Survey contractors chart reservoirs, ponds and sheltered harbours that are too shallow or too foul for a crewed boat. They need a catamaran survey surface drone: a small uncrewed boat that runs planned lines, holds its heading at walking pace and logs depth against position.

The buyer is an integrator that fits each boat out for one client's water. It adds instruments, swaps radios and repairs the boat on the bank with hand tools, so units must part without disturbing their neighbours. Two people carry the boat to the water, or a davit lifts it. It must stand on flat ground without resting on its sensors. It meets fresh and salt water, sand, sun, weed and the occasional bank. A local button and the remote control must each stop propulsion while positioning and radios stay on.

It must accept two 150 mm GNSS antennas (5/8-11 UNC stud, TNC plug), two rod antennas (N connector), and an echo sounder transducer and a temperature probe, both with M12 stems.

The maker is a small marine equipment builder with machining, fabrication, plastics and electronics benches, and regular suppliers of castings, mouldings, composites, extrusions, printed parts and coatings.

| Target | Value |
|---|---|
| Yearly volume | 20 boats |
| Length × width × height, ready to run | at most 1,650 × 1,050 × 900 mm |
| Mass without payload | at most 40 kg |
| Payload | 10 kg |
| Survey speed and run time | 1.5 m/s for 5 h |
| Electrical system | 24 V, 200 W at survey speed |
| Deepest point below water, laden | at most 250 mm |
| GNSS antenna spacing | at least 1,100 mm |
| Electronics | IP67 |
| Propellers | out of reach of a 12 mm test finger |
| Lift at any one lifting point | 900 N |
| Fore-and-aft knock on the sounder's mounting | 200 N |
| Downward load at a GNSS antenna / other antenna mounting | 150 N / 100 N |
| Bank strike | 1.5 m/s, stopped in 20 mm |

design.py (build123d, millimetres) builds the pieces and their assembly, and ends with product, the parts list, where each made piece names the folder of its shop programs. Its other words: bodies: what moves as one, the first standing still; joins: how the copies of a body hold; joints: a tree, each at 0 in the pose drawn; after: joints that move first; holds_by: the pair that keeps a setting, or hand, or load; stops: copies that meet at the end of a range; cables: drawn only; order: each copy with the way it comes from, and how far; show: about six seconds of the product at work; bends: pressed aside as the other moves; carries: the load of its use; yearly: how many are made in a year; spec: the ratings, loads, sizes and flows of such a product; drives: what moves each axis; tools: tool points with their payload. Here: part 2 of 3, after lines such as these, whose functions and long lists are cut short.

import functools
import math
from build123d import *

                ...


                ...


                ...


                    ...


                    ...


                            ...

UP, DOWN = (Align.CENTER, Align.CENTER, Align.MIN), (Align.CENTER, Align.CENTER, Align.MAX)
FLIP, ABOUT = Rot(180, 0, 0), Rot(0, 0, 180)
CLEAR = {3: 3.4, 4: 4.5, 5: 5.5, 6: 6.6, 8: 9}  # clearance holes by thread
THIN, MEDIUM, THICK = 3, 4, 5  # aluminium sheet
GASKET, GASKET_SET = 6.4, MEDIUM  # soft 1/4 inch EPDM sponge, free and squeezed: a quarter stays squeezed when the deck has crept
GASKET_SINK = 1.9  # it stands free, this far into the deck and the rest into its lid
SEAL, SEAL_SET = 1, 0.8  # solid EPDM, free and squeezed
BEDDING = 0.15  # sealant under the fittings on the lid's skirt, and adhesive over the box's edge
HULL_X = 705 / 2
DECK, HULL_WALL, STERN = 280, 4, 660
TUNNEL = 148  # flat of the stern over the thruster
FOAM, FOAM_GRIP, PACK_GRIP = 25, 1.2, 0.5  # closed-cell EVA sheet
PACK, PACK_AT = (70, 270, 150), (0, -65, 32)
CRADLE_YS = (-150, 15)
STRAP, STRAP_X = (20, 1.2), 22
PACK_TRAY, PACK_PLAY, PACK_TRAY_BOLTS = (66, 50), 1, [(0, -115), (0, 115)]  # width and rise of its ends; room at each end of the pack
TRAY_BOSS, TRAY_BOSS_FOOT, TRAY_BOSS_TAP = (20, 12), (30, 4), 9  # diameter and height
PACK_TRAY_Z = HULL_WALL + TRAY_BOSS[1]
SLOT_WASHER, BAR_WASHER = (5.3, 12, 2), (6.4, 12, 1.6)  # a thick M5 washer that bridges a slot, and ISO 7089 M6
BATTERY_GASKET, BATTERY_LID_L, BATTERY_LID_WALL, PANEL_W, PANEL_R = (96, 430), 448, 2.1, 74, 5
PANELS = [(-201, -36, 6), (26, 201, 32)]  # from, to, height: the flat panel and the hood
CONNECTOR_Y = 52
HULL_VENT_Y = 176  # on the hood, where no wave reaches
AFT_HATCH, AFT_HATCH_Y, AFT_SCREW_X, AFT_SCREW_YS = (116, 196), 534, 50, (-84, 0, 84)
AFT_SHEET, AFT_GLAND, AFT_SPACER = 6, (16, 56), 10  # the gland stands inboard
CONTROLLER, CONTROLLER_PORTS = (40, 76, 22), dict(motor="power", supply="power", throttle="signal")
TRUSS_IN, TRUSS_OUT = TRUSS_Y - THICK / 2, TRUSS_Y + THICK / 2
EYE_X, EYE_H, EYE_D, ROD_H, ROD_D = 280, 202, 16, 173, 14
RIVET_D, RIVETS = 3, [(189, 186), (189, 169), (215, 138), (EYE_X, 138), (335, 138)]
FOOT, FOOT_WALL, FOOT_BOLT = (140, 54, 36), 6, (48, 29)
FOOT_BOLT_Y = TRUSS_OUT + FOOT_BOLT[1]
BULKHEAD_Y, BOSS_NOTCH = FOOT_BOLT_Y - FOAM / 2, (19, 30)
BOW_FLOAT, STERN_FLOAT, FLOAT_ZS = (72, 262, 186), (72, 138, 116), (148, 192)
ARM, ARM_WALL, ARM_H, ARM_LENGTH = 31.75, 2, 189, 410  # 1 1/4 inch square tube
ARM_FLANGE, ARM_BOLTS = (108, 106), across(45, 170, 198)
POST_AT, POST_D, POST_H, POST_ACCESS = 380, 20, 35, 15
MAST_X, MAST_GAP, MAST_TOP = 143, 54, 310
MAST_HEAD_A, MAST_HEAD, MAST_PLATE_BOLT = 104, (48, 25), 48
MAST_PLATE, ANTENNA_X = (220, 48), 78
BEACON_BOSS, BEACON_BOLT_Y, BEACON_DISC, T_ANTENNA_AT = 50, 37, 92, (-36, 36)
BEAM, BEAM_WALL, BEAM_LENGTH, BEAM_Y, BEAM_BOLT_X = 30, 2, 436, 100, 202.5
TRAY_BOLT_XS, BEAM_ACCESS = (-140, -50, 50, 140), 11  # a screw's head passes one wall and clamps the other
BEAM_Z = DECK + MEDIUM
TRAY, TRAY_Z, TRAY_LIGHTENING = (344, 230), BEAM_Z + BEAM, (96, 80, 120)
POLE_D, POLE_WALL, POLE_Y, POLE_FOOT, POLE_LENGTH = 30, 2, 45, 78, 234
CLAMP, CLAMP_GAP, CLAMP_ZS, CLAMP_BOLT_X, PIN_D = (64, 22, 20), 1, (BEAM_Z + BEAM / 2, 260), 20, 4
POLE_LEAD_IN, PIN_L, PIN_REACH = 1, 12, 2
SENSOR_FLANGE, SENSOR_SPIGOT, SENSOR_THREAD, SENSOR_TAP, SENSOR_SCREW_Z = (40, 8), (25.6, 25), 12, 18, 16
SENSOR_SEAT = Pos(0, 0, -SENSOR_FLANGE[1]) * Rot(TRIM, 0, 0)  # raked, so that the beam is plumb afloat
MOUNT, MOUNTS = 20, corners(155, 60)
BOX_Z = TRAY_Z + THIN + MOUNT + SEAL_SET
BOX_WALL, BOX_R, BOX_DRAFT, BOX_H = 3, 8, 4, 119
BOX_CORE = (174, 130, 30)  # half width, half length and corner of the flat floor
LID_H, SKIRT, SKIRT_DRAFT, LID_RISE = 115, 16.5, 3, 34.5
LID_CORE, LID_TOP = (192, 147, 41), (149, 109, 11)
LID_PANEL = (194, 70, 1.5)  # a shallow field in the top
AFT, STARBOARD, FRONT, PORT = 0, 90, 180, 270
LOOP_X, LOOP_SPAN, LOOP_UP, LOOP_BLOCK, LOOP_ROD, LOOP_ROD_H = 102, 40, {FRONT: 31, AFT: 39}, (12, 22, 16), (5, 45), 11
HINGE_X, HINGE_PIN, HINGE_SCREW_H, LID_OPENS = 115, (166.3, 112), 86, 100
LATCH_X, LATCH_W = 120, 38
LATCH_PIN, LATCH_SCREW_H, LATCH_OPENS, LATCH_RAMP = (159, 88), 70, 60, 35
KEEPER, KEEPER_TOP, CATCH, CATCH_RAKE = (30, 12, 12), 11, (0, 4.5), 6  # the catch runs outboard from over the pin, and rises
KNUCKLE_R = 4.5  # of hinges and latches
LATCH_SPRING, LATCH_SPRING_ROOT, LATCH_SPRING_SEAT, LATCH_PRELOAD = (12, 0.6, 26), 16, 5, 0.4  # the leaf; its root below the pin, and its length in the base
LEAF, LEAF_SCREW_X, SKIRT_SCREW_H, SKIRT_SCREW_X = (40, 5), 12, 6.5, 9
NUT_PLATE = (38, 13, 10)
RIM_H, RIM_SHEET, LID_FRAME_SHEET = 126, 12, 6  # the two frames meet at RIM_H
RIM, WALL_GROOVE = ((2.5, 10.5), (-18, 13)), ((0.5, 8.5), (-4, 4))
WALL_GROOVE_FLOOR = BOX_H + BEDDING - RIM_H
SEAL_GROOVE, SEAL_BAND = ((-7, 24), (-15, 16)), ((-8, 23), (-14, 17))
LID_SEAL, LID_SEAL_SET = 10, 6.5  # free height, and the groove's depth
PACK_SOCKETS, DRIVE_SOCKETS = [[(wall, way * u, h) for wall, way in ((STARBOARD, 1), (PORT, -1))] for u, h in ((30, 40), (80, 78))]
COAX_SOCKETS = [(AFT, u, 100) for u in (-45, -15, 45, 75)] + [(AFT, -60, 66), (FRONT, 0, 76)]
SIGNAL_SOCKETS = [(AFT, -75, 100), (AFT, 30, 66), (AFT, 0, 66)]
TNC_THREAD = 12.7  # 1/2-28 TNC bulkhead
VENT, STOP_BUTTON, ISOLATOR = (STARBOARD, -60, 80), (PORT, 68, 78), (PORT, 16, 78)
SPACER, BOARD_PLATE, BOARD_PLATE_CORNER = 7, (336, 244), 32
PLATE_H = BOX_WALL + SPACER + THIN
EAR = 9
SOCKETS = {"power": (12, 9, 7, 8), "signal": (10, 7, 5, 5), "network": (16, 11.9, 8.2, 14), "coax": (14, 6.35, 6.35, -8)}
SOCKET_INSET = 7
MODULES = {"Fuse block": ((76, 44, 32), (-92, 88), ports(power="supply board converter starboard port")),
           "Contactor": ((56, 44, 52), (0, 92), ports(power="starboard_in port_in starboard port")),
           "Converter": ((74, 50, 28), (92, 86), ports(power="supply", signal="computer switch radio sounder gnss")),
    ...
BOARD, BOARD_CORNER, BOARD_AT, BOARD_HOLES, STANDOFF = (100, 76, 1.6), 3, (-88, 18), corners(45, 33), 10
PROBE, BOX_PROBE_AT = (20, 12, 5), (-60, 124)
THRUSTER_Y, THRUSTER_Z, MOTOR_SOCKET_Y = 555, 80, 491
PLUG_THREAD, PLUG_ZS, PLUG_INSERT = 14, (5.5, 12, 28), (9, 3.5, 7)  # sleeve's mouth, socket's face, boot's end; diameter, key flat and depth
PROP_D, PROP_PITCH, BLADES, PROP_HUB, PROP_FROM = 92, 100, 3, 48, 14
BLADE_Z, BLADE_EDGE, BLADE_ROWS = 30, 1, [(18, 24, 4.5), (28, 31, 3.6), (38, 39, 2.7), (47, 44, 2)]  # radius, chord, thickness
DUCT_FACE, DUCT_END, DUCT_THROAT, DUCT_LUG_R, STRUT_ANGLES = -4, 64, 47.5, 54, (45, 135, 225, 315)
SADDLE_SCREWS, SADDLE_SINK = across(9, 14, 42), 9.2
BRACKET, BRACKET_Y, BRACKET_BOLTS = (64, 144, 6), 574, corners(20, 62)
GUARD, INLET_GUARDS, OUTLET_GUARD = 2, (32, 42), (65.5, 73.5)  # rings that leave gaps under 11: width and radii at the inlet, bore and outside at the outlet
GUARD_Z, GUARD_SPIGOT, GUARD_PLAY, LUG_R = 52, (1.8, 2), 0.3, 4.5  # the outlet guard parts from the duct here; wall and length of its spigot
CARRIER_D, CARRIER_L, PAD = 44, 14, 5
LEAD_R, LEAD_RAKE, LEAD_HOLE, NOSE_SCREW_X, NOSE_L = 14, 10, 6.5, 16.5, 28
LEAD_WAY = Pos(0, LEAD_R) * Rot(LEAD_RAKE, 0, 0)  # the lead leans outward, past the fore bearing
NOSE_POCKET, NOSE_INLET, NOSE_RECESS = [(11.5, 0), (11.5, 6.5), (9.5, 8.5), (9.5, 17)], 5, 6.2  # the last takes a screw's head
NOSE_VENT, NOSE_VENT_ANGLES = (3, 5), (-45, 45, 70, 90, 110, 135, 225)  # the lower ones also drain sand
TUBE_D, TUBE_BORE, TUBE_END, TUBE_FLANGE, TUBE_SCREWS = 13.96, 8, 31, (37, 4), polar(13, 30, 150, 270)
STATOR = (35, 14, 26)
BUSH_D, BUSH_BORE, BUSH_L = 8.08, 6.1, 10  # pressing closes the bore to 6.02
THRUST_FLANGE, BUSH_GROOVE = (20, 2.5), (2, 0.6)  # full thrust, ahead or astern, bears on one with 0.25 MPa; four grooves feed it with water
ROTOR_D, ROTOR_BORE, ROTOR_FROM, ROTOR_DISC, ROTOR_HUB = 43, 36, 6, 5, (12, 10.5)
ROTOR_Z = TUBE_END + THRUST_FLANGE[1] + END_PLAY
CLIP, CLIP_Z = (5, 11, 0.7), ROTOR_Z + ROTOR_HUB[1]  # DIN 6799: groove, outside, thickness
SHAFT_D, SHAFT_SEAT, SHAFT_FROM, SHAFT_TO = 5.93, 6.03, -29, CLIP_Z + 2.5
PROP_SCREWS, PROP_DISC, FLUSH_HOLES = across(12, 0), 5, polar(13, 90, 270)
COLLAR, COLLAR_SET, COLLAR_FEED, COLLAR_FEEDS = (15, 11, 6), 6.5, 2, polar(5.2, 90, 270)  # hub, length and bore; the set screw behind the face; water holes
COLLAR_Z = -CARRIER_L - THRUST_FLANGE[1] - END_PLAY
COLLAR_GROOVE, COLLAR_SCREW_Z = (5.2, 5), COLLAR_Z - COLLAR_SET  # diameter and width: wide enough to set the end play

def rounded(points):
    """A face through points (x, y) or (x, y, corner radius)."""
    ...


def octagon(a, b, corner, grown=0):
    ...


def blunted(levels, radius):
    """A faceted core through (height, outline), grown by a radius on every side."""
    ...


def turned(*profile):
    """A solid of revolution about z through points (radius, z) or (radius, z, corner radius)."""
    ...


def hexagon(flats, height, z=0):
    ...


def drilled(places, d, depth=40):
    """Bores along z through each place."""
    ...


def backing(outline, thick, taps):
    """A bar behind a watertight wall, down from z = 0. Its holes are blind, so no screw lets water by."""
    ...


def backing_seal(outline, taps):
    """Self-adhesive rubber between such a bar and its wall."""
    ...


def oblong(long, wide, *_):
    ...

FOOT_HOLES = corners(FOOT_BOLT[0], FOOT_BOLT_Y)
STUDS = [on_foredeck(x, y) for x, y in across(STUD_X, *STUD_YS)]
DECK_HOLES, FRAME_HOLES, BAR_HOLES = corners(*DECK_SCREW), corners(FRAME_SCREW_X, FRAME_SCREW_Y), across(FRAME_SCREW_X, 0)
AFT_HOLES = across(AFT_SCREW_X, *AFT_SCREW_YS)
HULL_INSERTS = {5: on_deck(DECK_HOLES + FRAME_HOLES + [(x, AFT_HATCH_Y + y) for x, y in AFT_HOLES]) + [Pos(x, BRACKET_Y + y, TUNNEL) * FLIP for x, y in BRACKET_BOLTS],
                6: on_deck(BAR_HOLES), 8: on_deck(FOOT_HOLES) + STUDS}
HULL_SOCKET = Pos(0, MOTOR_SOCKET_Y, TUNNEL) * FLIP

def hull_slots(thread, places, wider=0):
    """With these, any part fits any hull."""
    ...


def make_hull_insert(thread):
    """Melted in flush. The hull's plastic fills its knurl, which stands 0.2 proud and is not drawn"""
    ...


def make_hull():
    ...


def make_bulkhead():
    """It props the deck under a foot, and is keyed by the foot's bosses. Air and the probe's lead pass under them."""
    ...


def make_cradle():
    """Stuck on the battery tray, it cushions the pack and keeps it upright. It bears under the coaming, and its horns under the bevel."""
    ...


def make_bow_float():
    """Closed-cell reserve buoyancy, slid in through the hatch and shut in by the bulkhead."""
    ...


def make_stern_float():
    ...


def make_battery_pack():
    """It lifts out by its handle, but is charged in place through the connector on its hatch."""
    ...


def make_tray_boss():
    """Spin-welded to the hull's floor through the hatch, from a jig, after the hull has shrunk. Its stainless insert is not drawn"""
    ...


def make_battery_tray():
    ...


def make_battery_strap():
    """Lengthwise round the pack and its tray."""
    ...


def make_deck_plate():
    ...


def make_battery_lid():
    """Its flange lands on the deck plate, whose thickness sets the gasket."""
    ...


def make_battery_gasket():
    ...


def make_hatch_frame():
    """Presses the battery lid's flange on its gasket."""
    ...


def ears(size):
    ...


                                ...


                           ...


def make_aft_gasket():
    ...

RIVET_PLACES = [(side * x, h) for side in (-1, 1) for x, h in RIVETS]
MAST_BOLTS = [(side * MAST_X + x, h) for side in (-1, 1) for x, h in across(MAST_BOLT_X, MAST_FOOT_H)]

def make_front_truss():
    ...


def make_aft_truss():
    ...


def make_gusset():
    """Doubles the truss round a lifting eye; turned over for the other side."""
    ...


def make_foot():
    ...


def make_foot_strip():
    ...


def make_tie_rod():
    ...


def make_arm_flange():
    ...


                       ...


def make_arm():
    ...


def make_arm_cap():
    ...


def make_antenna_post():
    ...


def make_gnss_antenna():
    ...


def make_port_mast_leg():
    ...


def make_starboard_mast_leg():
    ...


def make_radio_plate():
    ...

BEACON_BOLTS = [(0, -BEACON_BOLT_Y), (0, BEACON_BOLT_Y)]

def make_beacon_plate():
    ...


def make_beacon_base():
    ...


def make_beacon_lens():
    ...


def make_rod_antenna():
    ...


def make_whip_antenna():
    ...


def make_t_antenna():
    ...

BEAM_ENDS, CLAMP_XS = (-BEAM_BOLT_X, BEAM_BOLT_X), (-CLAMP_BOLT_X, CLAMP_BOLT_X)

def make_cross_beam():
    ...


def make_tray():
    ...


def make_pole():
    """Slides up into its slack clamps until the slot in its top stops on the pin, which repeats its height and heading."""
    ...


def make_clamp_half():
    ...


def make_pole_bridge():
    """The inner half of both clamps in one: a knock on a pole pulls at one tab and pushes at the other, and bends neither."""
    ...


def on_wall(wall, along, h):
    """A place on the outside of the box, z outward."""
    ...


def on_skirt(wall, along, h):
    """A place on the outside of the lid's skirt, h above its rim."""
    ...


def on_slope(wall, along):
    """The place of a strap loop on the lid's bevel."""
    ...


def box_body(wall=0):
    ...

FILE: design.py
@functools.cache
def lid_body(wall=0):
    wide, long, deep = LID_PANEL
    top = SKIRT + LID_RISE + BOX_R - wall
    with BuildPart() as body:
        add(blunted([(-20, octagon(*LID_CORE, (SKIRT + 20) * tan(SKIRT_DRAFT))), (SKIRT, octagon(*LID_CORE)), (SKIRT + LID_RISE, octagon(*LID_TOP))], BOX_R - wall))
        for z, out in ((top - deep, -2 * deep), (top + deep, 2 * deep)):
            with BuildSketch(Plane.XY.offset(z)):
                RectangleRounded(wide + 2 * out, long + 2 * out, BOX_R + out)
        loft(ruled=True, mode=Mode.SUBTRACT)
    return body.part


FITTINGS = [(wall, side * x, h) for wall, x, h in ((AFT, HINGE_X, HINGE_SCREW_H), (FRONT, LATCH_X, LATCH_SCREW_H)) for side in (-1, 1)]
LEAF_SCREWS = [on_wall(wall, x + side * LEAF_SCREW_X, h) for wall, x, h in FITTINGS for side in (-1, 1)]
SKIRT_SCREWS = [on_skirt(wall, x + side * SKIRT_SCREW_X, SKIRT_SCREW_H) for wall, x, _ in FITTINGS for side in (-1, 1)]
LOOPS = [on_slope(wall, x) for wall in (FRONT, AFT) for x in (-LOOP_X, LOOP_X)]
LOOP_BLOCKS = [loop * Rot(0, 0, turn) * Pos(LOOP_SPAN / 2, 0, 0) for loop in LOOPS for turn in (180, 0)]
BOX_HOLES = {d: [on_wall(*place) for place in places] for d, places in (
    (16.2, PACK_SOCKETS + DRIVE_SOCKETS), (TNC_THREAD + 0.2, COAX_SOCKETS), (12.2, SIGNAL_SOCKETS + [VENT]), (22.3, [STOP_BUTTON, ISOLATOR]))}
BOX_HOLES.update({CLEAR[4]: LEAF_SCREWS, CLEAR[6]: [Pos(*m) * FLIP for m in MOUNTS]})
LID_HOLES = {CLEAR[3]: SKIRT_SCREWS, 3.1: LOOP_BLOCKS}


def make_box():
    with BuildPart() as box:
        add(box_body())
        add(box_body(BOX_WALL), mode=Mode.SUBTRACT)
        split(bisect_by=Plane.XY.offset(BOX_H), keep=Keep.BOTTOM)
        add([hole for d, places in BOX_HOLES.items() for hole in drilled(places, d, 10)], mode=Mode.SUBTRACT)
    return box.part


def make_box_lid():
    with BuildPart() as lid:
        add(lid_body())
        add(lid_body(BOX_WALL), mode=Mode.SUBTRACT)
        split(bisect_by=Plane.XY)
        add([hole for d, places in LID_HOLES.items() for hole in drilled(places, d, 10)], mode=Mode.SUBTRACT)
    return lid.part


def rim_outline(out, radius):
    wall = BOX_R / cos(BOX_DRAFT) + (BOX_H - BOX_R) * tan(BOX_DRAFT)
    return rounded([(*p, radius) for p in octagon(*BOX_CORE, wall + out)])


def rim_band(outer, inner):
    with BuildSketch() as band:
        add(rim_outline(*outer))
        add(rim_outline(*inner), mode=Mode.SUBTRACT)
    return band.sketch


def make_rim_frame():
    """The box's edge is bonded into its lower groove, so the walls stay straight. The seal lies in the upper one, and the face beside that is the lid's hard stop."""
    with BuildPart() as frame:
        extrude(rim_band(*RIM), -RIM_SHEET)
        extrude(rim_band(*SEAL_GROOVE), -LID_SEAL_SET, mode=Mode.SUBTRACT)
        extrude(Pos(0, 0, WALL_GROOVE_FLOOR) * rim_band(*WALL_GROOVE), -RIM_SHEET, mode=Mode.SUBTRACT)
    return frame.part


def lid_frame_outline():
    inside = BOX_R - BOX_WALL - 0.05
    return rounded([(*p, inside) for p in octagon(*LID_CORE, inside)])


def make_lid_frame():
    """Pushed up the skirt to the bevel and bonded all round. Its flat underside presses the seal straight down, and lands on the rim frame."""
    with BuildPart() as frame:
        with BuildSketch():
            add(lid_frame_outline())
            add(rim_outline(*RIM[1]), mode=Mode.SUBTRACT)
        extrude(amount=LID_FRAME_SHEET)
    return frame.part


def make_lid_seal():
    """Drawn free, half its squeeze in each frame. Hinges and latches, with about 40 N each, squeeze it by 25 to 28% after the walls have given.
    A load or a wave on the lid takes that to 35% on the stop, and no further."""
    with BuildPart() as seal:
        extrude(rim_band(*SEAL_BAND), LID_SEAL)
    return seal.part


def make_loop_block():
    wide, long, high = LOOP_BLOCK
    with BuildPart() as block:
        extrude(Plane.YZ * rounded(mirrored([(long / 2, 0), (long / 2 - 3, high, 5)])), wide / 2, both=True)
        seat = drilled([Pos(-LOOP_SPAN / 2, 0, LOOP_ROD_H) * Rot(0, 90, 0)], LOOP_ROD[0] + 0.3, LOOP_ROD[1] + 0.4)  # blind: a pair shuts the rod in
        add(seat + drilled([(0, 0)], 2.3, 14.4), mode=Mode.SUBTRACT)
    return block.part


def make_loop_pad(): return backing_seal(oblong(*LOOP_BLOCK), {3: [(0, 0)]})


NUT_PLATE_TAPS = {4: across(LEAF_SCREW_X, 0)}


def make_nut_plate(): return backing(oblong(*NUT_PLATE), NUT_PLATE[2], NUT_PLATE_TAPS)
def make_nut_plate_seal(): return backing_seal(oblong(*NUT_PLATE), NUT_PLATE_TAPS)


def from_pin(pin):
    return Pos(0, -pin[0], -pin[1])


def wall_leaf(pin, screw_h, face, lean, opens):
    """The fixed half of a hinge or latch: a plate, two cheeks, the pin, and lugs that stop the moving half's face."""
    wide, thick = LEAF
    seat = from_pin(pin) * on_wall(AFT, 0, screw_h)
    normal, along = Vector(cos(lean - opens), sin(lean - opens)), Vector(-sin(lean - opens), cos(lean - opens))
    root, low = seat.position.Y + thick, screw_h - pin[1] + 7
    lug = [normal * face + along * 4, normal * face + along * 12, normal * (face + 4) + along * 12, normal * (max(face, 0) + 4)]
    with BuildPart() as leaf:
        with Locations(seat * Pos(0, (low + 4) / 2 - 2.5, 0)):
            Box(wide, 8 - low + 1, thick, align=UP)
        for side in (-1, 1):
            with BuildSketch(Plane.YZ.offset(side * 15)):
                Circle(KNUCKLE_R)
                add(rounded([(root - 1, low), (root + 2, low), (2, -4), (-4, 1), (root - 1, low + 8)]))
                add(rounded([(0, 0), *[(p.X, p.Y) for p in lug], (-2, -3.5)]))
            extrude(amount=5, both=True)
        Cylinder(2, wide, rotation=(0, 90, 0))
        add(drilled([seat * Pos(x, 0, 0) for x in (-LEAF_SCREW_X, LEAF_SCREW_X)], CLEAR[4], 14), mode=Mode.SUBTRACT)
    return leaf.part


SKIRT_SEAT = on_skirt(AFT, 0, SKIRT_SCREW_H) * Pos(0, 0, BEDDING)
HINGE_SEAT = from_pin(HINGE_PIN) * Pos(0, 0, LID_H) * SKIRT_SEAT
HINGE_FACE = (HINGE_SEAT * Pos(0, 0, LEAF[1])).position.dot(Vector(0, cos(SKIRT_DRAFT), sin(SKIRT_DRAFT)))
LEVER_BACK, LEVER_FACE = 9, 12.5
CATCH_RISE = (CATCH[1] - CATCH[0]) * tan(CATCH_RAKE)


def make_hinge_box_leaf(): return wall_leaf(HINGE_PIN, HINGE_SCREW_H, HINGE_FACE, SKIRT_DRAFT, LID_OPENS)


LATCH_SPRING_AT = Pos(0, LATCH_PRELOAD - KNUCKLE_R - LATCH_SPRING[1] / 2, -LATCH_SPRING_ROOT - LATCH_SPRING_SEAT)


def make_latch_base():
    wide, thick, _ = LATCH_SPRING
    with BuildPart() as base:
        add(wall_leaf(LATCH_PIN, LATCH_SCREW_H, LEVER_FACE, 0, LATCH_OPENS))
        with Locations(LATCH_SPRING_AT * Pos(0, -3, LATCH_SPRING_SEAT)):
            Box(wide + 3, 12, LATCH_SPRING_SEAT + 1, align=DOWN)
        with Locations(LATCH_SPRING_AT):
            Box(wide, thick, LATCH_SPRING_SEAT, align=UP, mode=Mode.SUBTRACT)
    return base.part


def make_latch_spring():
    """Drawn free. It presses a flat of the lever's knuckle with 20 N, and so holds the lever shut with 50 N mm, or open on the next flat, whatever the seal does."""
    with BuildPart() as leaf:
        Box(*LATCH_SPRING, align=UP)
    return leaf.part


def make_hinge_lid_leaf():
    with BuildPart() as leaf:
        with Locations(HINGE_SEAT * Pos(0, -1, 0)):
            Box(LEAF[0], 15, LEAF[1], align=UP)
        with BuildSketch(Plane.YZ):
            Circle(KNUCKLE_R)
            add(rounded([(-9, 4), (-4, -2), (1, 4), (-6, 6)]))
            Circle(2.03, mode=Mode.SUBTRACT)
        extrude(amount=9.9, both=True)
        add(drilled([HINGE_SEAT * Pos(x, 0, 0) for x in (-SKIRT_SCREW_X, SKIRT_SCREW_X)], 3, 2 * LEAF[1]), mode=Mode.SUBTRACT)
    return leaf.part


def make_latch_lever():
    """Its ramp draws the lid down, and its hook then snaps over the keeper's ridge. The undercut catch lies past centre, so a pull on the lid only shuts it harder."""
    hook, nose = LID_H + KEEPER_TOP - LATCH_PIN[1] + 0.04, -3
    ridge = hook + (LEVER_BACK - CATCH[0]) * tan(CATCH_RAKE)
    with BuildPart() as lever:
        extrude(Plane.YZ * rounded([(LEVER_BACK, 6), (LEVER_FACE, 6), (LEVER_FACE, hook + 4.5, 3), (nose, hook + 4.5, 1), (nose, hook + (CATCH[0] - nose) * tan(LATCH_RAMP)),
                                    (CATCH[0], hook), (LEVER_BACK, ridge, 1)]), LATCH_W / 2, both=True)
        with BuildSketch(Plane.YZ):
            RegularPolygon(KNUCKLE_R, 360 // LATCH_OPENS, major_radius=False, rotation=LATCH_OPENS / 2)
            add(rounded([(0, 0), (4, -2), (LEVER_FACE, 4), (LEVER_FACE, 12), (LEVER_BACK, 12)]))
            Circle(2.03, mode=Mode.SUBTRACT)
        extrude(amount=9.9, both=True)
    return lever.part


KEEPER_SEAT = Pos(0, -LATCH_PIN[0], 0) * SKIRT_SEAT


def make_latch_keeper():
    with BuildPart() as keeper:
        with Locations(KEEPER_SEAT):
            Box(*KEEPER, align=UP)
        for lean in (-CATCH_RAKE, LATCH_RAMP):
            split(bisect_by=Plane((0, CATCH[1], KEEPER_TOP + CATCH_RISE), z_dir=(0, sin(lean), cos(lean))), keep=Keep.BOTTOM)
        add(drilled([KEEPER_SEAT * Pos(x, 0, 0) for x in (-SKIRT_SCREW_X, SKIRT_SCREW_X)], 3, 14), mode=Mode.SUBTRACT)
    return keeper.part


MODULE_SCREWS = [(at[0] + x, at[1] + y) for size, at, _ in MODULES.values() for x, y in ears(size)]
STANDOFFS = [(BOARD_AT[0] + x, BOARD_AT[1] + y) for x, y in BOARD_HOLES]


def board_plate_blank():
    with BuildSketch() as blank:
        add(rounded([(*p, 5) for p in octagon(BOARD_PLATE[0] / 2, BOARD_PLATE[1] / 2, BOARD_PLATE_CORNER)]))
        with Locations(*MOUNTS):
            Circle(CLEAR[6] / 2, mode=Mode.SUBTRACT)
    return blank.sketch


def make_board_plate():
    with BuildPart() as plate:
        extrude(board_plate_blank(), THIN)
        add(drilled(MODULE_SCREWS, 3) + drilled(STANDOFFS, 4.2), mode=Mode.SUBTRACT)
    return plate.part


def make_interface_board():
    with BuildPart() as board:
        with BuildSketch():
            RectangleRounded(*BOARD[:2], BOARD_CORNER)
        extrude(amount=BOARD[2])
        add(drilled(BOARD_HOLES, 3.2), mode=Mode.SUBTRACT)
    return board.part


def socket_row(size, sockets):
    """Where each socket of a module lies on its top."""
    row, x = {}, -sum(SOCKETS[kind][0] for kind in sockets.values()) / 2
    for port, kind in sockets.items():
        row[port] = Pos(x + SOCKETS[kind][0] / 2, SOCKET_INSET - size[1] / 2, size[2])
        x += SOCKETS[kind][0]
    return row


def make_module(size, sockets, fins=0):
    """A cased module with two screw ears; on top a keyed socket for each lead, and cooling fins."""
    wide, long, high = size
    with BuildPart() as module:
        with BuildSketch():
            RectangleRounded(wide, long, 3)
        extrude(amount=high)
        with BuildSketch():
            RectangleRounded(wide + 2 * EAR, 14, 3)
        extrude(amount=2)
        add(drilled(ears(size), CLEAR[3]), mode=Mode.SUBTRACT)
        for port, place in socket_row(size, sockets).items():
            _, *mouth, deep = SOCKETS[sockets[port]]
            with Locations(place):
                if sockets[port] == "coax":
                    Cylinder(mouth[0] / 2, -deep, align=UP)
                else:
                    Box(*mouth, deep, align=DOWN, mode=Mode.SUBTRACT)
        if fins:
            with Locations((0, SOCKET_INSET - 1, high)), GridLocations(wide / (fins + 1), 0, fins, 1):
                Box(3, long - 2 * SOCKET_INSET - 4, 6, align=DOWN, mode=Mode.SUBTRACT)
    return module.part


def make_leak_probe():
    with BuildPart() as probe:
        Box(*PROBE, align=UP)
    return probe.part


def make_stop_button():
    return turned((0, -36), (10, -36), (10, -14), (11, -14), (11, 0), (14.5, 0), (14.5, 8), (8, 8), (8, 13), (18, 15, 1), (18, 23, 6), (0, 25))


def make_isolator():
    with BuildPart() as switch:
        add(turned((0, -38), (10, -38), (10, -14), (11, -14), (11, 0), (17, 0), (17, 7, 2), (0, 7)))
        with Locations((0, 0, 7)):
            Box(8, 30, 14, align=UP)
    return switch.part


def make_vent():
    with BuildPart() as vent:
        add(turned((3, -8), (6, -8), (6, 0), (7.5, 0), (7.5, 7, 2), (0, 7), (0, 4), (3, 4)))
        add(hexagon(17, 3).cut(*drilled([(0, 0)], 6)))
    return vent.part


def make_power_connector():
    return turned((0, -12), (8, -12), (8, 0), (10, 0), (10, 3), (7, 3), (7, 8), (7.5, 8), (7.5, 28, 1), (6, 32), (0, 32))


def make_small_connector(thread, plug):
    """A panel socket with its plug screwed on."""
    return turned((0, -10), (thread / 2, -10), (thread / 2, 0), (8.5, 0), (8.5, 3), (4, 3), (4, 6), (plug / 2, 6), (plug / 2, 18, 1), (4, 20), (3.5, 26), (0, 26))


# ======== Thruster
DUCT_LUGS = polar(DUCT_LUG_R, *STRUT_ANGLES)
SADDLE_H = TUNNEL - BRACKET[2] - THRUSTER_Z
SADDLE_SEATS = [Pos(x, SADDLE_H, z) * Rot(-90, 0, 0) for x, z in SADDLE_SCREWS]


def nozzle():
    with BuildPart() as ring:
        with BuildSketch(Plane.XZ):
            with BuildLine():
                RadiusArc((51.5, DUCT_FACE), (DUCT_THROAT, 18), 62.5)
                Polyline((DUCT_THROAT, 18), (DUCT_THROAT, DUCT_END), (DUCT_THROAT + 2, DUCT_END))
                ThreePointArc((DUCT_THROAT + 2, DUCT_END), (54.6, 24), (55, DUCT_FACE))
                Line((55, DUCT_FACE), (51.5, DUCT_FACE))
            make_face()
        revolve(axis=Axis.Z)
    return ring.part


def make_duct():
    """Open at both ends: the propeller passes out astern."""
    wall, long = GUARD_SPIGOT
    with BuildPart() as duct:
        add(nozzle())
        split(bisect_by=Plane.XY.offset(GUARD_Z), keep=Keep.BOTTOM)
        with Locations(*[(*p, DUCT_FACE) for p in DUCT_LUGS]):
            Cylinder(LUG_R, GUARD_Z - DUCT_FACE, align=UP)
        with BuildSketch(Plane.XZ.offset(-SADDLE_H)):
            with Locations((0, 28)):
                RectangleRounded(30, 44, 6)
        extrude(amount=SADDLE_H - DUCT_THROAT - 1)
        with Locations((0, 0, GUARD_Z)):
            Cylinder(DUCT_THROAT + wall + GUARD_PLAY, long + GUARD_PLAY, align=DOWN, mode=Mode.SUBTRACT)
        add(drilled([(*p, z) for p in DUCT_LUGS for z in (DUCT_FACE, GUARD_Z)], 4, 14) + drilled(SADDLE_SEATS, 5, 16), mode=Mode.SUBTRACT)
    return duct.part


def make_outlet_guard():
    """The nozzle's end, with the tail cone on seven vanes and a ring that keeps fingers out.
    Four screws from astern free it with the thruster on the boat, and lay the propeller and its two screws open."""
    spigot, tip = DUCT_THROAT + GUARD_SPIGOT[0], GUARD_Z - GUARD_SPIGOT[1]
    with BuildPart() as guard:
        add(nozzle())
        split(bisect_by=Plane.XY.offset(GUARD_Z))
        add(turned((DUCT_THROAT, tip), (spigot - 0.6, tip), (spigot, tip + 0.6), (spigot, GUARD_Z), (DUCT_THROAT, GUARD_Z)))
        with Locations(*[(*p, GUARD_Z) for p in DUCT_LUGS]):
            Cylinder(LUG_R, PAD, align=UP)
        add(turned((20, 50), (22, 50), (22, 62, 25), (5, 86, 4), (0, 86), (0, 84), (4, 84), (20, 61, 23)))
        with Locations((0, 0, GUARD_Z)), PolarLocations((21 + DUCT_THROAT) / 2, 7, start_angle=90):
            Box(DUCT_THROAT - 20, 2.4, DUCT_END - GUARD_Z, align=UP)
        add(make_ring(*OUTLET_GUARD, DUCT_END - 8, DUCT_END))
        add(drilled([(*p, GUARD_Z) for p in DUCT_LUGS], CLEAR[3]), mode=Mode.SUBTRACT)
    return guard.part


def make_motor_carrier():
    """A hub on four struts; two rings between them keep fingers out."""
    with BuildPart() as carrier:
        Cylinder(CARRIER_D / 2, CARRIER_L, align=DOWN)
        with BuildSketch(Plane.XY.offset(DUCT_FACE)):
            for radius in reversed(INLET_GUARDS):
                Circle(radius + GUARD / 2)
                Circle(radius - GUARD / 2, mode=Mode.SUBTRACT)
            with PolarLocations(DUCT_LUG_R / 2, 4, start_angle=STRUT_ANGLES[0]):
                Rectangle(DUCT_LUG_R, 5)
            with Locations(*DUCT_LUGS):
                Circle(LUG_R)
        extrude(amount=-PAD)
        holes = drilled([(0, 0)], TUBE_D + 0.24) + drilled([LEAD_WAY], LEAD_HOLE) + drilled(TUBE_SCREWS + DUCT_LUGS, CLEAR[3])
        holes += drilled([(*p, -CARRIER_L) for p in TUBE_SCREWS], 6.2, 11) + drilled([(*p, -CARRIER_L) for p in across(NOSE_SCREW_X, 0)], 4, 14)
        add(holes, mode=Mode.SUBTRACT)
    return carrier.part


def make_nose_cone():
    """Water enters at its tip, and leaves by the vents round the fore bearing. The lead lies in an open slot, so the cone comes off without unthreading.
    The screws' recesses are open to the side, and leave no thin skin."""
    with BuildPart() as cone:
        with BuildSketch(Plane.XZ):
            Ellipse(CARRIER_D / 2, NOSE_L)
            Rectangle(CARRIER_D, NOSE_L, align=(Align.MIN, Align.MIN), mode=Mode.INTERSECT)
        revolve(axis=Axis.Z)
        add(turned((0, 0), *NOSE_POCKET, (0, NOSE_L - PAD)), mode=Mode.SUBTRACT)
        with Locations(*[Rot(0, 0, angle) * Pos(CARRIER_D / 2, 0) for angle in NOSE_VENT_ANGLES]):
            Box(CARRIER_D - 2 * NOSE_POCKET[-1][0], *NOSE_VENT, align=UP, mode=Mode.SUBTRACT)
        with BuildSketch(Plane(FLIP * Pos(0, 0, CARRIER_L) * LEAD_WAY)), Locations((0, LEAD_R / 2)):
            SlotCenterToCenter(LEAD_R, LEAD_HOLE, rotation=90)
        extrude(amount=-2 * NOSE_L, mode=Mode.SUBTRACT)
        with BuildSketch(Plane.XY.offset(PAD)), PolarLocations(NOSE_SCREW_X + NOSE_RECESS, 2):
            SlotCenterToCenter(2 * NOSE_RECESS, NOSE_RECESS)
        extrude(amount=NOSE_L, mode=Mode.SUBTRACT)
        add(drilled([(0, 0, NOSE_L)], NOSE_INLET) + drilled(across(NOSE_SCREW_X, 0), CLEAR[3]), mode=Mode.SUBTRACT)
    return cone.part


def make_stator_tube():
    r, bore, (flange, thick) = TUBE_D / 2, TUBE_BORE / 2, TUBE_FLANGE
    with BuildPart() as tube:
        add(turned((bore, -CARRIER_L), (r - 0.5, -CARRIER_L), (r, 0.5 - CARRIER_L), (r, 0), (flange / 2, 0), (flange / 2, thick), (r, thick),
                   (r, TUBE_END - 0.5), (r - 0.5, TUBE_END), (bore, TUBE_END)))
        add(drilled(TUBE_SCREWS, 3) + drilled([(0, LEAD_R)], LEAD_HOLE), mode=Mode.SUBTRACT)
    return tube.part


def make_thrust_bush():
    """Water lubricated. The aft one's flange takes the ahead thrust, the fore one's the astern."""
    r, bore, (flange, thick) = BUSH_D / 2, BUSH_BORE / 2, THRUST_FLANGE
    with BuildPart() as sleeve:
        add(turned((bore, -BUSH_L), (r - 0.4, -BUSH_L), (r, 0.4 - BUSH_L), (r, 0), (flange / 2, 0), (flange / 2, thick), (bore, thick)))
        with Locations((0, 0, thick)), PolarLocations(0, 2, angular_range=180):
            Box(flange + 2, *BUSH_GROOVE, align=DOWN, mode=Mode.SUBTRACT)
    return sleeve.part


# diameter, from, width
SHAFT_GROOVES = [(CLIP[0], CLIP_Z, CLIP[2] + 0.05), (COLLAR_GROOVE[0], COLLAR_SCREW_Z - COLLAR_GROOVE[1] / 2, COLLAR_GROOVE[1])]

def make_propeller_shaft():
    """Astern thrust goes from the rotor through a clip into the shaft, and from a groove through the collar's screw into the fore bush.
    The clip goes on first, and is the shoulder to which the shaft is pressed into the rotor."""
    r, seat = SHAFT_D / 2, SHAFT_SEAT / 2
    with BuildPart() as shaft:
        add(turned((0, SHAFT_FROM), (r - 0.5, SHAFT_FROM), (r, SHAFT_FROM + 0.5), (r, ROTOR_Z), (seat, ROTOR_Z), (seat, SHAFT_TO - 0.5), (seat - 0.5, SHAFT_TO), (0, SHAFT_TO)))
        add([make_ring(d, 2 * SHAFT_D, z, z + wide) for d, z, wide in SHAFT_GROOVES], mode=Mode.SUBTRACT)
    return shaft.part


def make_stator():
    """Twelve potted poles."""
    d, bore, long = STATOR
    with BuildPart() as stator:
        add(turned((bore / 2, 0), (d / 2, 0, 1), (d / 2, long, 1), (bore / 2, long)))
        with Locations((0, 0, 3)), PolarLocations(d / 2, 12):
            Box(2, 1.5, long - 6, align=UP, mode=Mode.SUBTRACT)
    return stator.part


def make_rotor():
    """A steel bell with fourteen magnets; two holes flush it."""
    (hub, long), back = ROTOR_HUB, ROTOR_Z + ROTOR_DISC
    with BuildPart() as rotor:
        add(turned((3, ROTOR_Z), (ROTOR_D / 2 - 1.5, ROTOR_Z), (ROTOR_D / 2 - 1.5, ROTOR_FROM), (ROTOR_D / 2, ROTOR_FROM), (ROTOR_D / 2, back, 0.5),
                   (hub / 2, back), (hub / 2, ROTOR_Z + long, 0.5), (3, ROTOR_Z + long)))
        with Locations((0, 0, ROTOR_FROM + 1)), PolarLocations(ROTOR_BORE / 2 + 1.1, 14):
            Box(2.2, 6, STATOR[2] - 5, align=UP)
        add(drilled([(*p, back) for p in PROP_SCREWS], 3, 12) + drilled([(*p, back) for p in FLUSH_HOLES], 5, 12), mode=Mode.SUBTRACT)
    return rotor.part


COLLAR_TAP = Pos(COLLAR[0] / 2, 0, -COLLAR_SET) * Rot(0, 90, 0)


def make_shaft_collar():
    """Its ground flange runs on the fore bush. Two holes feed the inner ends of the bush's grooves, and the turning face flings the water out through them."""
    hub, long, bore, rim, thick = COLLAR[0] / 2, COLLAR[1], COLLAR[2] / 2, THRUST_FLANGE[0] / 2, THRUST_FLANGE[1]
    with BuildPart() as collar:
        add(turned((bore, -long), (hub - 0.4, -long), (hub, 0.4 - long), (hub, -thick), (rim, -thick), (rim, 0), (bore, 0)))
        add(drilled([COLLAR_TAP], 4, COLLAR[0]) + drilled(COLLAR_FEEDS, COLLAR_FEED), mode=Mode.SUBTRACT)
    return collar.part


def plug_insert(play=0):
    """The keyed carrier of the three contacts."""
    d, flat, deep = PLUG_INSERT
    with BuildPart() as insert:
        with Locations((0, 0, PLUG_ZS[1])):
            Cylinder(d / 2 - play, deep - play, align=DOWN)
        split(bisect_by=Plane.YZ.offset(flat - play), keep=Keep.BOTTOM)
    return insert.part


def make_motor_socket():
    """Potted, so the hull stays tight with the plug pulled."""
    r, face = PLUG_THREAD / 2, PLUG_ZS[1]
    with BuildPart() as body:
        add(turned((0, -12), (8, -12), (8, 0), (10, 0), (10, 2), (r, 2), (r, face - 0.5), (r - 0.5, face), (0, face)))
        add(hexagon(17, 3, 2))
        add(plug_insert(), mode=Mode.SUBTRACT)
    return body.part


def make_motor_plug():
    """Potted onto the lead after that is threaded; stator, tube and carrier are then one spare. Its sleeve turns on its body, drawn in one"""
    r, (mouth, face, end) = PLUG_THREAD / 2, PLUG_ZS
    with BuildPart() as plug:
        add(turned((0, face), (r, face), (r, mouth), (r + 2, mouth), (r + 2, face + 7, 1), (6, face + 7), (4, end), (0, end)))
        add(plug_insert(0.1))
    return plug.part


def blade_section(hand, radius, chord, thick):
    """Ogival: a flat face aft and a round back forward, set at the pitch angle."""
    angle, edge = hand * math.degrees(math.atan2(PROP_PITCH, 2 * math.pi * radius)), BLADE_EDGE / 2
    with BuildSketch(Plane((radius, 0, BLADE_Z), x_dir=(0, cos(angle), sin(angle)), z_dir=(1, 0, 0))) as section:
        with BuildLine():
            Polyline((-chord / 2, -edge), (-chord / 2, edge), (chord / 2, edge), (chord / 2, -edge))
            ThreePointArc((chord / 2, -edge), (0, edge - thick), (-chord / 2, -edge))
        make_face()
    return section.sketch


def propeller(hand):
    """Three wide-tipped blades on a sleeve that slips over the rotor."""
    seat, bore, pilot = ROTOR_Z + ROTOR_DISC, ROTOR_D / 2 + 0.2, ROTOR_HUB[0] / 2 + 0.2
    with BuildPart() as blade:
        loft([blade_section(hand, *row) for row in BLADE_ROWS])
        Cylinder(PROP_D / 2, seat, align=UP, mode=Mode.INTERSECT)
        Cylinder(PROP_HUB / 2 - 1, seat, align=UP, mode=Mode.SUBTRACT)
    with BuildPart() as prop:
        add(turned((bore, PROP_FROM), (PROP_HUB / 2, PROP_FROM, 1), (PROP_HUB / 2, seat + PROP_DISC, 4), (pilot, seat + PROP_DISC), (pilot, seat), (bore, seat)))
        with PolarLocations(0, BLADES):
            add(blade.part)
        add(drilled([(*p, seat) for p in PROP_SCREWS], CLEAR[3], 12) + drilled([(*p, seat) for p in FLUSH_HOLES], 5, 12), mode=Mode.SUBTRACT)
    return prop.part


def make_right_propeller(): return propeller(1)
def make_left_propeller(): return propeller(-1)


BRACKET_SCREWS = [(x, THRUSTER_Y + z - BRACKET_Y) for x, z in SADDLE_SCREWS]


def bracket_outline():
    a, b = BRACKET[0] / 2, BRACKET[1] / 2
    return rounded(mirrored([(a, -b, 10), (a, 22 - b, 10), (a - 12, 40 - b, 12), (a - 12, b - 40, 12), (a, b - 22, 10), (a, b, 10)]))


def make_thruster_bracket():
    with BuildPart() as bracket:
        extrude(bracket_outline(), BRACKET[2])
        extrude(hull_slots(5, BRACKET_BOLTS), BRACKET[2], mode=Mode.SUBTRACT)
        with Locations(*[(*p, BRACKET[2]) for p in BRACKET_SCREWS]):
            CounterSinkHole(CLEAR[4] / 2, SADDLE_SINK / 2, counter_sink_angle=90)
    return bracket.part


# ======== Standard parts
def make_screw(standard, d, length):
    head, high = {"ISO4762": ({3: 5.5, 4: 7, 5: 8.5, 6: 10, 8: 13}.get(d), d), "ISO7380": ({3: 5.7, 4: 7.6, 5: 9.5, 6: 10.5}.get(d), 0.55 * d),
                  "ISO10642": (2.24 * d, 0), "TAPPING": (5.5, 2.4), "ISO4026": (d, 0)}[standard]
    r, shank = head / 2, [(0, -length), (0.38 * d, -length), (d / 2, 0.12 * d - length)]
    top = {"ISO4762": [(d / 2, 0), (r, 0), (r, high, 0.1 * d)], "ISO10642": [(d / 2, d / 2 - r), (r, 0)], "ISO4026": [(r, 0)]}
    with BuildPart() as screw:
        add(turned(*shank, *top.get(standard, [(d / 2, 0), (r, 0), (r, 0.45 * high, 0.3 * high), (0.42 * r, high)]), (0, high)))
        add(hexagon(d * (0.78 if standard == "ISO4762" else 0.5), d, high - 0.45 * d), mode=Mode.SUBTRACT)
    return screw.part


def make_nut(d, flats, high, collar=0):
    """With a collar, a nylon-insert nut."""
    with BuildPart() as nut:
        add(hexagon(flats, high))
        if collar:
            Cylinder(0.47 * flats, high + collar, align=UP)
        add(drilled([(0, 0)], d), mode=Mode.SUBTRACT)
    return nut.part


def make_ring(bore, outside, z0, z1):
    return turned((bore / 2, z0), (outside / 2, z0), (outside / 2, z1), (bore / 2, z1))


def make_e_clip(groove, outside, thick):
    with BuildPart() as clip:
        add(make_ring(groove, outside, 0, thick))
        Box(outside, 0.82 * groove, 2 * thick + 1, align=(Align.MIN, Align.CENTER, Align.CENTER), mode=Mode.SUBTRACT)
    return clip.part


def make_pin(d, length):
    return turned((0, 0), (0.4 * d, 0), (d / 2, 0.1 * d), (d / 2, length - 0.1 * d), (0.4 * d, length), (0, length))


def make_rivet(d, grip):
    head, high = 0.875 * d, 0.6 * d
    return turned((0, -grip - high), (0.6 * head, -grip - high, d / 2), (head, -grip), (d / 2, -grip), (d / 2, 0), (head, 0), (0.6 * head, high, d / 2), (0, high))


def make_gland(d, stem, flats=19, cap=21.2, high=25, bore=10):
    with BuildPart() as gland:
        add(turned((0, -stem), (d / 2, -stem), (d / 2, 0), (0.4 * flats, 0), (0.4 * flats, 5.5), (cap / 2, 5.5), (cap / 2, high - 5, 6), (0.4 * flats, high), (0, high)))
        add(hexagon(flats, 3.5))
        add(drilled([(0, 0)], bore, 60), mode=Mode.SUBTRACT)
    return gland.part


# ======== Places; starboard comes before port, fore before aft
def at(frames, places=((0, 0),), z=0, turn=Pos()):
    return [frame * (place if isinstance(place, Location) else Pos(*place)) * Pos(0, 0, z) * turn for frame in frames for place in places]


HULLS = [Pos(-HULL_X, 0, 0), Pos(HULL_X, 0, 0)]
DECKS = at(HULLS, z=DECK)
AFT_DECKS = at(DECKS, [(0, AFT_HATCH_Y)])
AFT_GLANDS = [AFT_DECKS[0] * Pos(*AFT_GLAND, GASKET_SET), AFT_DECKS[1] * Pos(-AFT_GLAND[0], AFT_GLAND[1], GASKET_SET)]
CONNECTORS = at(DECKS, [(0, CONNECTOR_Y)], GASKET_SET + PANELS[1][2])
HULL_VENTS = at(DECKS, [(0, HULL_VENT_Y)], GASKET_SET + PANELS[1][2])
MOTOR_SOCKETS = at(HULLS, [HULL_SOCKET])
PACK_TRAYS = at(HULLS, [PACK_AT[:2]], PACK_TRAY_Z)
CONTROLLERS = at(AFT_DECKS, z=GASKET_SET, turn=FLIP)
BRACKETS = at(HULLS, [(0, BRACKET_Y)], TUNNEL - BRACKET[2])
THRUSTERS = [hull * Plane((0, THRUSTER_Y, THRUSTER_Z), x_dir=(-1, 0, 0), z_dir=(0, 1, 0)).location for hull in HULLS]
SLOT_SEATS = {"Deck": at(DECKS, DECK_HOLES, MEDIUM), "Frame": at(DECKS, FRAME_HOLES, MEDIUM + BATTERY_LID_WALL + THIN),
              "Hatch": at(AFT_DECKS, AFT_HOLES, GASKET_SET + AFT_SHEET), "Bracket": at(BRACKETS, BRACKET_BOLTS, turn=FLIP)}
BAR_SEATS = at(DECKS, BAR_HOLES, MEDIUM + BATTERY_LID_WALL + THIN)
FACES = [Rot(0, 0, turn) * Pos(0, -TRUSS_OUT, DECK) * Rot(90, 0, 0) for turn in (0, 180)]  # outer faces of the trusses
ARMS = at(FACES, [(0, ARM_H)], THICK)
POSTS = at(ARMS, [(0, ARM / 2, POST_AT)], turn=Rot(-90, 0, 0))
DOMES = [Pos(post.position) * Pos(0, 0, POST_H) for post in POSTS]
MASTS = [Pos(side * MAST_X, TRUSS_OUT, DECK) for side in (-1, 1)]
MAST_PLATES = at(MASTS, [(0, MAST_HEAD_A)], MAST_TOP)
BEACON_PLATE, RADIO_PLATE = MAST_PLATES
SMA_PLACES = [(-ANTENNA_X, 0), T_ANTENNA_AT]
BEAMS = [Pos(0, y, BEAM_Z) for y in (-BEAM_Y, BEAM_Y)]
POLES = [Rot(0, 0, turn) * Pos(0, POLE_Y, 0) for turn in (180, 0)]
CLAMPS = at(POLES, [(0, 0, z) for z in CLAMP_ZS])
FLANGES = [Pos(pole.position) * Pos(0, 0, POLE_FOOT) for pole in POLES]
SENSORS = at(FLANGES, [SENSOR_SEAT])
FLANGE_SCREWS = at(POLES, [Pos(0, 0, POLE_FOOT + SENSOR_SCREW_Z) * Rot(0, turn, 0) for turn in (-90, 90)], POLE_D / 2)
TRAY_AT, BOX = Pos(0, 0, TRAY_Z), Pos(0, 0, BOX_Z)
LID, PLATE = BOX * Pos(0, 0, LID_H), BOX * Pos(0, 0, PLATE_H)
HINGES = [BOX * Pos(x, *HINGE_PIN) for x in (-HINGE_X, HINGE_X)]
LATCHES = [BOX * ABOUT * Pos(x, *LATCH_PIN) for x in (LATCH_X, -LATCH_X)]
NUT_PLATES = at([BOX], [on_wall(*f) for f in FITTINGS], -BOX_WALL - SEAL_SET)
PACK_PLUGS, DRIVE_PLUGS, COAX_PLUGS, SIGNAL_PLUGS = [at([BOX], [on_wall(*place) for place in places]) for places in (PACK_SOCKETS, DRIVE_SOCKETS, COAX_SOCKETS, SIGNAL_SOCKETS)]
BIG_PLUGS = CONNECTORS + PACK_PLUGS + DRIVE_PLUGS
VENT_AT, STOP_AT, ISOLATOR_AT = at([BOX], [on_wall(*place) for place in (VENT, STOP_BUTTON, ISOLATOR)])
BOARD_TOP = PLATE * Pos(*BOARD_AT, STANDOFF - THIN + BOARD[2])
# Each leak probe lies where water gathers first: on the floor, aft, and in the hulls 27 under the pack.
HULL_PROBES = at(HULLS, [(0, BULKHEAD_Y, HULL_WALL + 1 + PROBE[0] / 2)], turn=Rot(90, 0, 90))
BOX_PROBE = BOX * Pos(*BOX_PROBE_AT, BOX_WALL)
MARKER, MARKER_AT = (5, 9, 28), Plane((47, 596, 519), z_dir=(-0.55, -0.4, -0.73)).location  # the sleeve on the aft GNSS lead
BEAM_SEATS = at(BEAMS, [(x, 0) for x in BEAM_ENDS], BEAM_WALL) + at(BEAMS, [(x, 0) for x in TRAY_BOLT_XS], BEAM - BEAM_WALL, FLIP)
UPRIGHT = Pos(0, FOAM, 0) * Rot(90, 0, 0)


def module(name, fins=0):
    size, place, sockets = MODULES[name]
    return PLATE * Pos(*place) * make_module(size, sockets, fins)


def copies(piece, places):
    return [place * piece for place in places]


if __name__ == "__main__":
    m3x5, m3x10, m6x16 = make_screw("ISO4762", 3, 5), make_screw("ISO4762", 3, 10), make_screw("ISO4762", 6, 16)
    m5x16, m5x20 = make_screw("ISO7380", 5, 16), make_screw("ISO7380", 5, 20)
    m6x20, m8x16, m8_washer = make_screw("ISO4762", 6, 20), make_screw("ISO4762", 8, 16), make_ring(8.4, 16, 0, 1.6)
    m6_nut, m12_nut, m16_nut = make_nut(6, 10, 5.2, 1.8), make_nut(12, 17, 5), make_nut(16, 22, 5)
    m3_insert, power_connector = make_ring(3, 4, -4, 0), make_power_connector()
    slot_washer, bar_washer = [make_ring(bore, outside, 0, thick) for bore, outside, thick in (SLOT_WASHER, BAR_WASHER)]
    squeeze = SEAL_SET - SEAL
    assembly = Compound(children=[
        *copies(make_hull(), HULLS),  # Hull
        *copies(make_hull_insert(5), at(HULLS, HULL_INSERTS[5])),  # Hull insert M5
        *copies(make_hull_insert(6), at(HULLS, HULL_INSERTS[6])),  # Hull insert M6
        *copies(make_hull_insert(8), at(HULLS, HULL_INSERTS[8])),  # Hull insert M8
        *copies(m8_washer, at(HULLS, STUDS)),  # Payload washer
        *copies(m8x16, at(HULLS, STUDS, 1.6)),  # Payload screw
        *copies(make_bulkhead(), at(HULLS, [(0, -BULKHEAD_Y - FOAM), (0, BULKHEAD_Y)], turn=UPRIGHT)),  # Bulkhead
        *copies(make_bow_float(), at(HULLS, [(0, -BULKHEAD_Y - FOAM, FLOAT_ZS[0])])),  # Bow float
        *copies(make_stern_float(), at(HULLS, [(0, BULKHEAD_Y + FOAM, FLOAT_ZS[1])])),  # Stern float
        *copies(make_tray_boss(), at(PACK_TRAYS, PACK_TRAY_BOLTS, -TRAY_BOSS[1])),  # Tray boss
        *copies(make_battery_tray(), PACK_TRAYS),  # Battery tray
        *copies(make_screw("ISO7380", 6, 10), at(PACK_TRAYS, PACK_TRAY_BOLTS, THIN)),  # Tray screw
        *copies(make_cradle(), at(HULLS, [(0, y) for y in CRADLE_YS], turn=UPRIGHT)),  # Cradle
        *copies(make_battery_pack(), at(HULLS, [PACK_AT])),  # Battery pack
        *copies(make_battery_strap(), at(HULLS, across(STRAP_X, PACK_AT[1]))),  # Battery strap
        *copies(make_deck_plate(), [DECKS[0] * ABOUT, DECKS[1]]),  # Deck plate
        *copies(slot_washer, SLOT_SEATS["Deck"]),  # Deck washer
        *copies(m5x16, at(SLOT_SEATS["Deck"], z=SLOT_WASHER[2])),  # Deck screw
        *copies(make_battery_gasket(), at(DECKS, z=-GASKET_SINK)),  # Battery gasket
        *copies(make_battery_lid(), at(DECKS, z=GASKET_SET)),  # Battery lid
        *copies(make_ring(16.2, 20, 0, SEAL), BIG_PLUGS + MOTOR_SOCKETS),  # Connector seal
        *copies(power_connector, at(CONNECTORS + PACK_PLUGS, z=SEAL_SET)),  # Power connector
        *copies(m16_nut, at(CONNECTORS, z=-BATTERY_LID_WALL, turn=FLIP) + at(BIG_PLUGS[2:], z=-BOX_WALL, turn=FLIP) + at(MOTOR_SOCKETS, z=-HULL_WALL, turn=FLIP)),  # Connector nut
        *copies(make_hatch_frame(), at(DECKS, z=MEDIUM + BATTERY_LID_WALL)),  # Hatch frame
        *copies(slot_washer, SLOT_SEATS["Frame"]),  # Frame washer
        *copies(m5x20, at(SLOT_SEATS["Frame"], z=SLOT_WASHER[2])),  # Frame screw
        *copies(bar_washer, BAR_SEATS),  # Bolt washer
        *copies(m6x20, at(BAR_SEATS, z=BAR_WASHER[2])),  # Frame bolt
        *copies(make_aft_gasket(), at(AFT_DECKS, z=-GASKET_SINK)),  # Aft gasket
        *copies(make_ring(5.3, AFT_SPACER, 0, GASKET_SET), at(AFT_DECKS, AFT_HOLES)),  # Hatch spacer
        AFT_DECKS[0] * Pos(0, 0, GASKET_SET) * make_starboard_aft_hatch(),  # Starboard aft hatch-1
        AFT_DECKS[1] * Pos(0, 0, GASKET_SET) * make_port_aft_hatch(),  # Port aft hatch-1
        *copies(slot_washer, SLOT_SEATS["Hatch"]),  # Hatch washer
        *copies(m5x20, at(SLOT_SEATS["Hatch"], z=SLOT_WASHER[2])),  # Hatch screw
        *copies(make_module(CONTROLLER, CONTROLLER_PORTS, 5), CONTROLLERS),  # Speed controller
        *copies(m3x5, at(AFT_DECKS, ears(CONTROLLER), GASKET_SET - 2, FLIP)),  # Controller screw
        *copies(make_gland(16, 8), at(AFT_GLANDS, z=AFT_SHEET)),  # Hatch gland
        *copies(make_motor_socket(), at(MOTOR_SOCKETS, z=SEAL_SET)),  # Motor socket
        *copies(make_motor_plug(), at(MOTOR_SOCKETS, z=SEAL_SET)),  # Motor plug
        *copies(make_leak_probe(), HULL_PROBES + [BOX_PROBE]),  # Leak probe

        *copies(make_thruster_bracket(), BRACKETS),  # Thruster bracket
        *copies(slot_washer, SLOT_SEATS["Bracket"]),  # Bracket washer
        *copies(m5x16, at(SLOT_SEATS["Bracket"], z=SLOT_WASHER[2])),  # Bracket screw
        *copies(make_screw("ISO10642", 4, 12), at(BRACKETS, BRACKET_SCREWS, BRACKET[2] - 0.12)),  # Saddle screw
        *copies(make_duct(), THRUSTERS),  # Duct
        *copies(make_ring(4, 5, -6, 0), at(THRUSTERS, SADDLE_SEATS)),  # Saddle insert
        *copies(m3_insert, at(THRUSTERS, DUCT_LUGS, DUCT_FACE, FLIP)),  # Duct insert
        *copies(make_motor_carrier(), THRUSTERS),  # Motor carrier
        *copies(m3x10, at(THRUSTERS, DUCT_LUGS, DUCT_FACE - PAD, FLIP)),  # Carrier screw
        *copies(m3_insert, at(THRUSTERS, across(NOSE_SCREW_X, 0), -CARRIER_L, FLIP)),  # Carrier insert
        *copies(make_nose_cone(), at(THRUSTERS, z=-CARRIER_L, turn=FLIP)),  # Nose cone
        *copies(m3x10, at(THRUSTERS, across(NOSE_SCREW_X, 0), -CARRIER_L - PAD, FLIP)),  # Nose screw
        *copies(make_stator_tube(), THRUSTERS),  # Stator tube
        *copies(make_screw("ISO4762", 3, 12), at(THRUSTERS, TUBE_SCREWS, 5.5 - CARRIER_L, FLIP)),  # Tube screw
        *copies(make_thrust_bush(), at(THRUSTERS, [Pos(0, 0, -CARRIER_L) * FLIP, Pos(0, 0, TUBE_END)])),  # Thrust bush
        *copies(make_stator(), at(THRUSTERS, z=TUBE_FLANGE[1])),  # Motor stator
        *copies(make_rotor(), THRUSTERS),  # Motor rotor
        *copies(make_propeller_shaft(), THRUSTERS),  # Propeller shaft
        *copies(make_e_clip(*CLIP), at(THRUSTERS, z=CLIP_Z)),  # Rotor clip
        *copies(make_shaft_collar(), at(THRUSTERS, z=COLLAR_Z)),  # Shaft collar
        *copies(make_screw("ISO4026", 4, 4), at(THRUSTERS, [(COLLAR_GROOVE[0] / 2 + 4, 0)], COLLAR_SCREW_Z, Rot(0, 90, 0))),  # Collar screw
        THRUSTERS[0] * make_right_propeller(),  # Right propeller-1
        THRUSTERS[1] * make_left_propeller(),  # Left propeller-1
        *copies(m3x10, at(THRUSTERS, PROP_SCREWS, ROTOR_Z + ROTOR_DISC + PROP_DISC)),  # Propeller screw
        *copies(m3_insert, at(THRUSTERS, DUCT_LUGS, GUARD_Z)),  # Guard insert
        *copies(make_outlet_guard(), THRUSTERS),  # Outlet guard
        *copies(m3x10, at(THRUSTERS, DUCT_LUGS, GUARD_Z + PAD)),  # Guard screw

        FACES[0] * Pos(0, 0, -THICK) * make_front_truss(),  # Front truss-1
        FACES[1] * Pos(0, 0, -THICK) * make_aft_truss(),  # Aft truss-1
        *copies(make_foot(), at(FACES, across(HULL_X, 0), turn=Rot(-90, 0, 0) * ABOUT)),  # Foot
        *copies(make_foot_strip(), at(DECKS, [(0, -FOOT_BOLT_Y), (0, FOOT_BOLT_Y)], FOOT_WALL)),  # Foot strip
        *copies(make_screw("ISO4762", 8, 20), at(DECKS, FOOT_HOLES, FOOT_WALL + THIN)),  # Foot screw
        *copies(make_gusset(), at(FACES, [Pos(0, 0, THIN) * Rot(0, 180, 0), Pos()])),  # Gusset
        *copies(make_rivet(RIVET_D, THIN + THICK), at(FACES, RIVET_PLACES, THIN)),  # Rivet
        *copies(make_tie_rod(), [Pos(x, 0, DECK + ROD_H) * Rot(90, 0, 0) for x in (-EYE_X, EYE_X)]),  # Tie rod
        *copies(m8_washer, at(FACES, across(EYE_X, ROD_H), THIN)),  # Rod washer
        *copies(make_screw("ISO4762", 8, 25), at(FACES, across(EYE_X, ROD_H), THIN + 1.6)),  # Rod screw

        *copies(make_arm_flange(), FACES),  # Arm flange
        *copies(make_arm_socket(), ARMS),  # Arm socket
        *copies(make_arm(), ARMS),  # Arm
        *copies(make_arm_cap(), at(ARMS, z=ARM_LENGTH)),  # Arm cap
        *copies(m6x20, at(FACES, ARM_BOLTS, THICK)),  # Arm screw
        *copies(m6_nut, at(FACES, ARM_BOLTS, -THICK, FLIP)),  # Arm nut
        *copies(make_antenna_post(), POSTS),  # Antenna post
        *copies(m8x16, at(POSTS, z=-ARM_WALL, turn=FLIP)),  # Post screw
        *copies(make_gnss_antenna(), DOMES),  # GNSS antenna
        MARKER_AT * make_ring(*MARKER[:2], 0, MARKER[2]),  # Cable sleeve-1

        *copies(make_starboard_mast_leg(), at(MASTS, [Plane.YZ.offset(-MAST_GAP / 2).location])),  # Starboard mast leg
        *copies(make_port_mast_leg(), at(MASTS, [Plane.YZ.offset(MAST_GAP / 2).location])),  # Port mast leg
        *copies(m6x20, at(FACES[1:], MAST_BOLTS, MEDIUM)),  # Mast screw
        *copies(m6_nut, at(FACES[1:], MAST_BOLTS, -THICK, FLIP)),  # Mast nut
        BEACON_PLATE * make_beacon_plate(),  # Beacon plate-1
        RADIO_PLATE * make_radio_plate(),  # Radio plate-1
        *copies(m6x16, at(MAST_PLATES, across(MAST_PLATE_BOLT, 0), THIN)),  # Plate screw
        *copies(m6_nut, at(MAST_PLATES, across(MAST_PLATE_BOLT, 0), -MEDIUM, FLIP)),  # Plate nut
        BEACON_PLATE * Pos(0, 0, THIN) * make_beacon_base(),  # Beacon base-1
        BEACON_PLATE * Pos(0, 0, THIN + 27) * make_beacon_lens(),  # Beacon lens-1
        *copies(make_screw("ISO4762", 4, 16), at([BEACON_PLATE], BEACON_BOLTS, THIN + 5)),  # Beacon screw
        *copies(make_nut(4, 7, 3.2, 1.8), at([BEACON_PLATE], BEACON_BOLTS, turn=FLIP)),  # Beacon nut
        BEACON_PLATE * Pos(*SMA_PLACES[0], THIN) * make_whip_antenna(),  # Whip antenna-1
        BEACON_PLATE * Pos(*SMA_PLACES[1], THIN) * make_t_antenna(),  # T antenna-1
        *copies(make_nut(6.35, 8, 2.5), at([BEACON_PLATE], SMA_PLACES, turn=FLIP)),  # SMA nut
        *copies(make_rod_antenna(), at([RADIO_PLATE], across(ANTENNA_X, 0), THIN)),  # Rod antenna
        *copies(make_nut(16, 19, 4), at([RADIO_PLATE], across(ANTENNA_X, 0), turn=FLIP)),  # Antenna nut

        *copies(make_cross_beam(), at(BEAMS, z=BEAM / 2)),  # Cross beam
        *copies(m6x16, BEAM_SEATS),  # Beam screw
        *copies(m6_nut, at(BEAM_SEATS[:4], z=-BEAM_WALL - MEDIUM, turn=FLIP) + at(BEAM_SEATS[4:], z=-BEAM_WALL - THIN, turn=FLIP)),  # Beam nut
        TRAY_AT * make_tray(),  # Tray-1
        *copies(make_pole(), at(POLES, z=POLE_FOOT)),  # Pole
        *copies(make_clamp_half(), CLAMPS),  # Clamp half
        *copies(make_pole_bridge(), [Pos(0, 0, z) for z in CLAMP_ZS]),  # Pole bridge
        *copies(make_ring(PIN_D - 1.6, PIN_D, 0, PIN_L), [clamp * Pos(0, POLE_D / 2 - PIN_REACH * (k % 2 == 0)) * Rot(-90, 0, 0) for k, clamp in enumerate(CLAMPS)]),  # Pole pin
        *copies(make_screw("ISO4762", 5, 45), at(CLAMPS, across(CLAMP_BOLT_X, CLAMP[1] + THIN), turn=Rot(-90, 0, 0))),  # Clamp screw
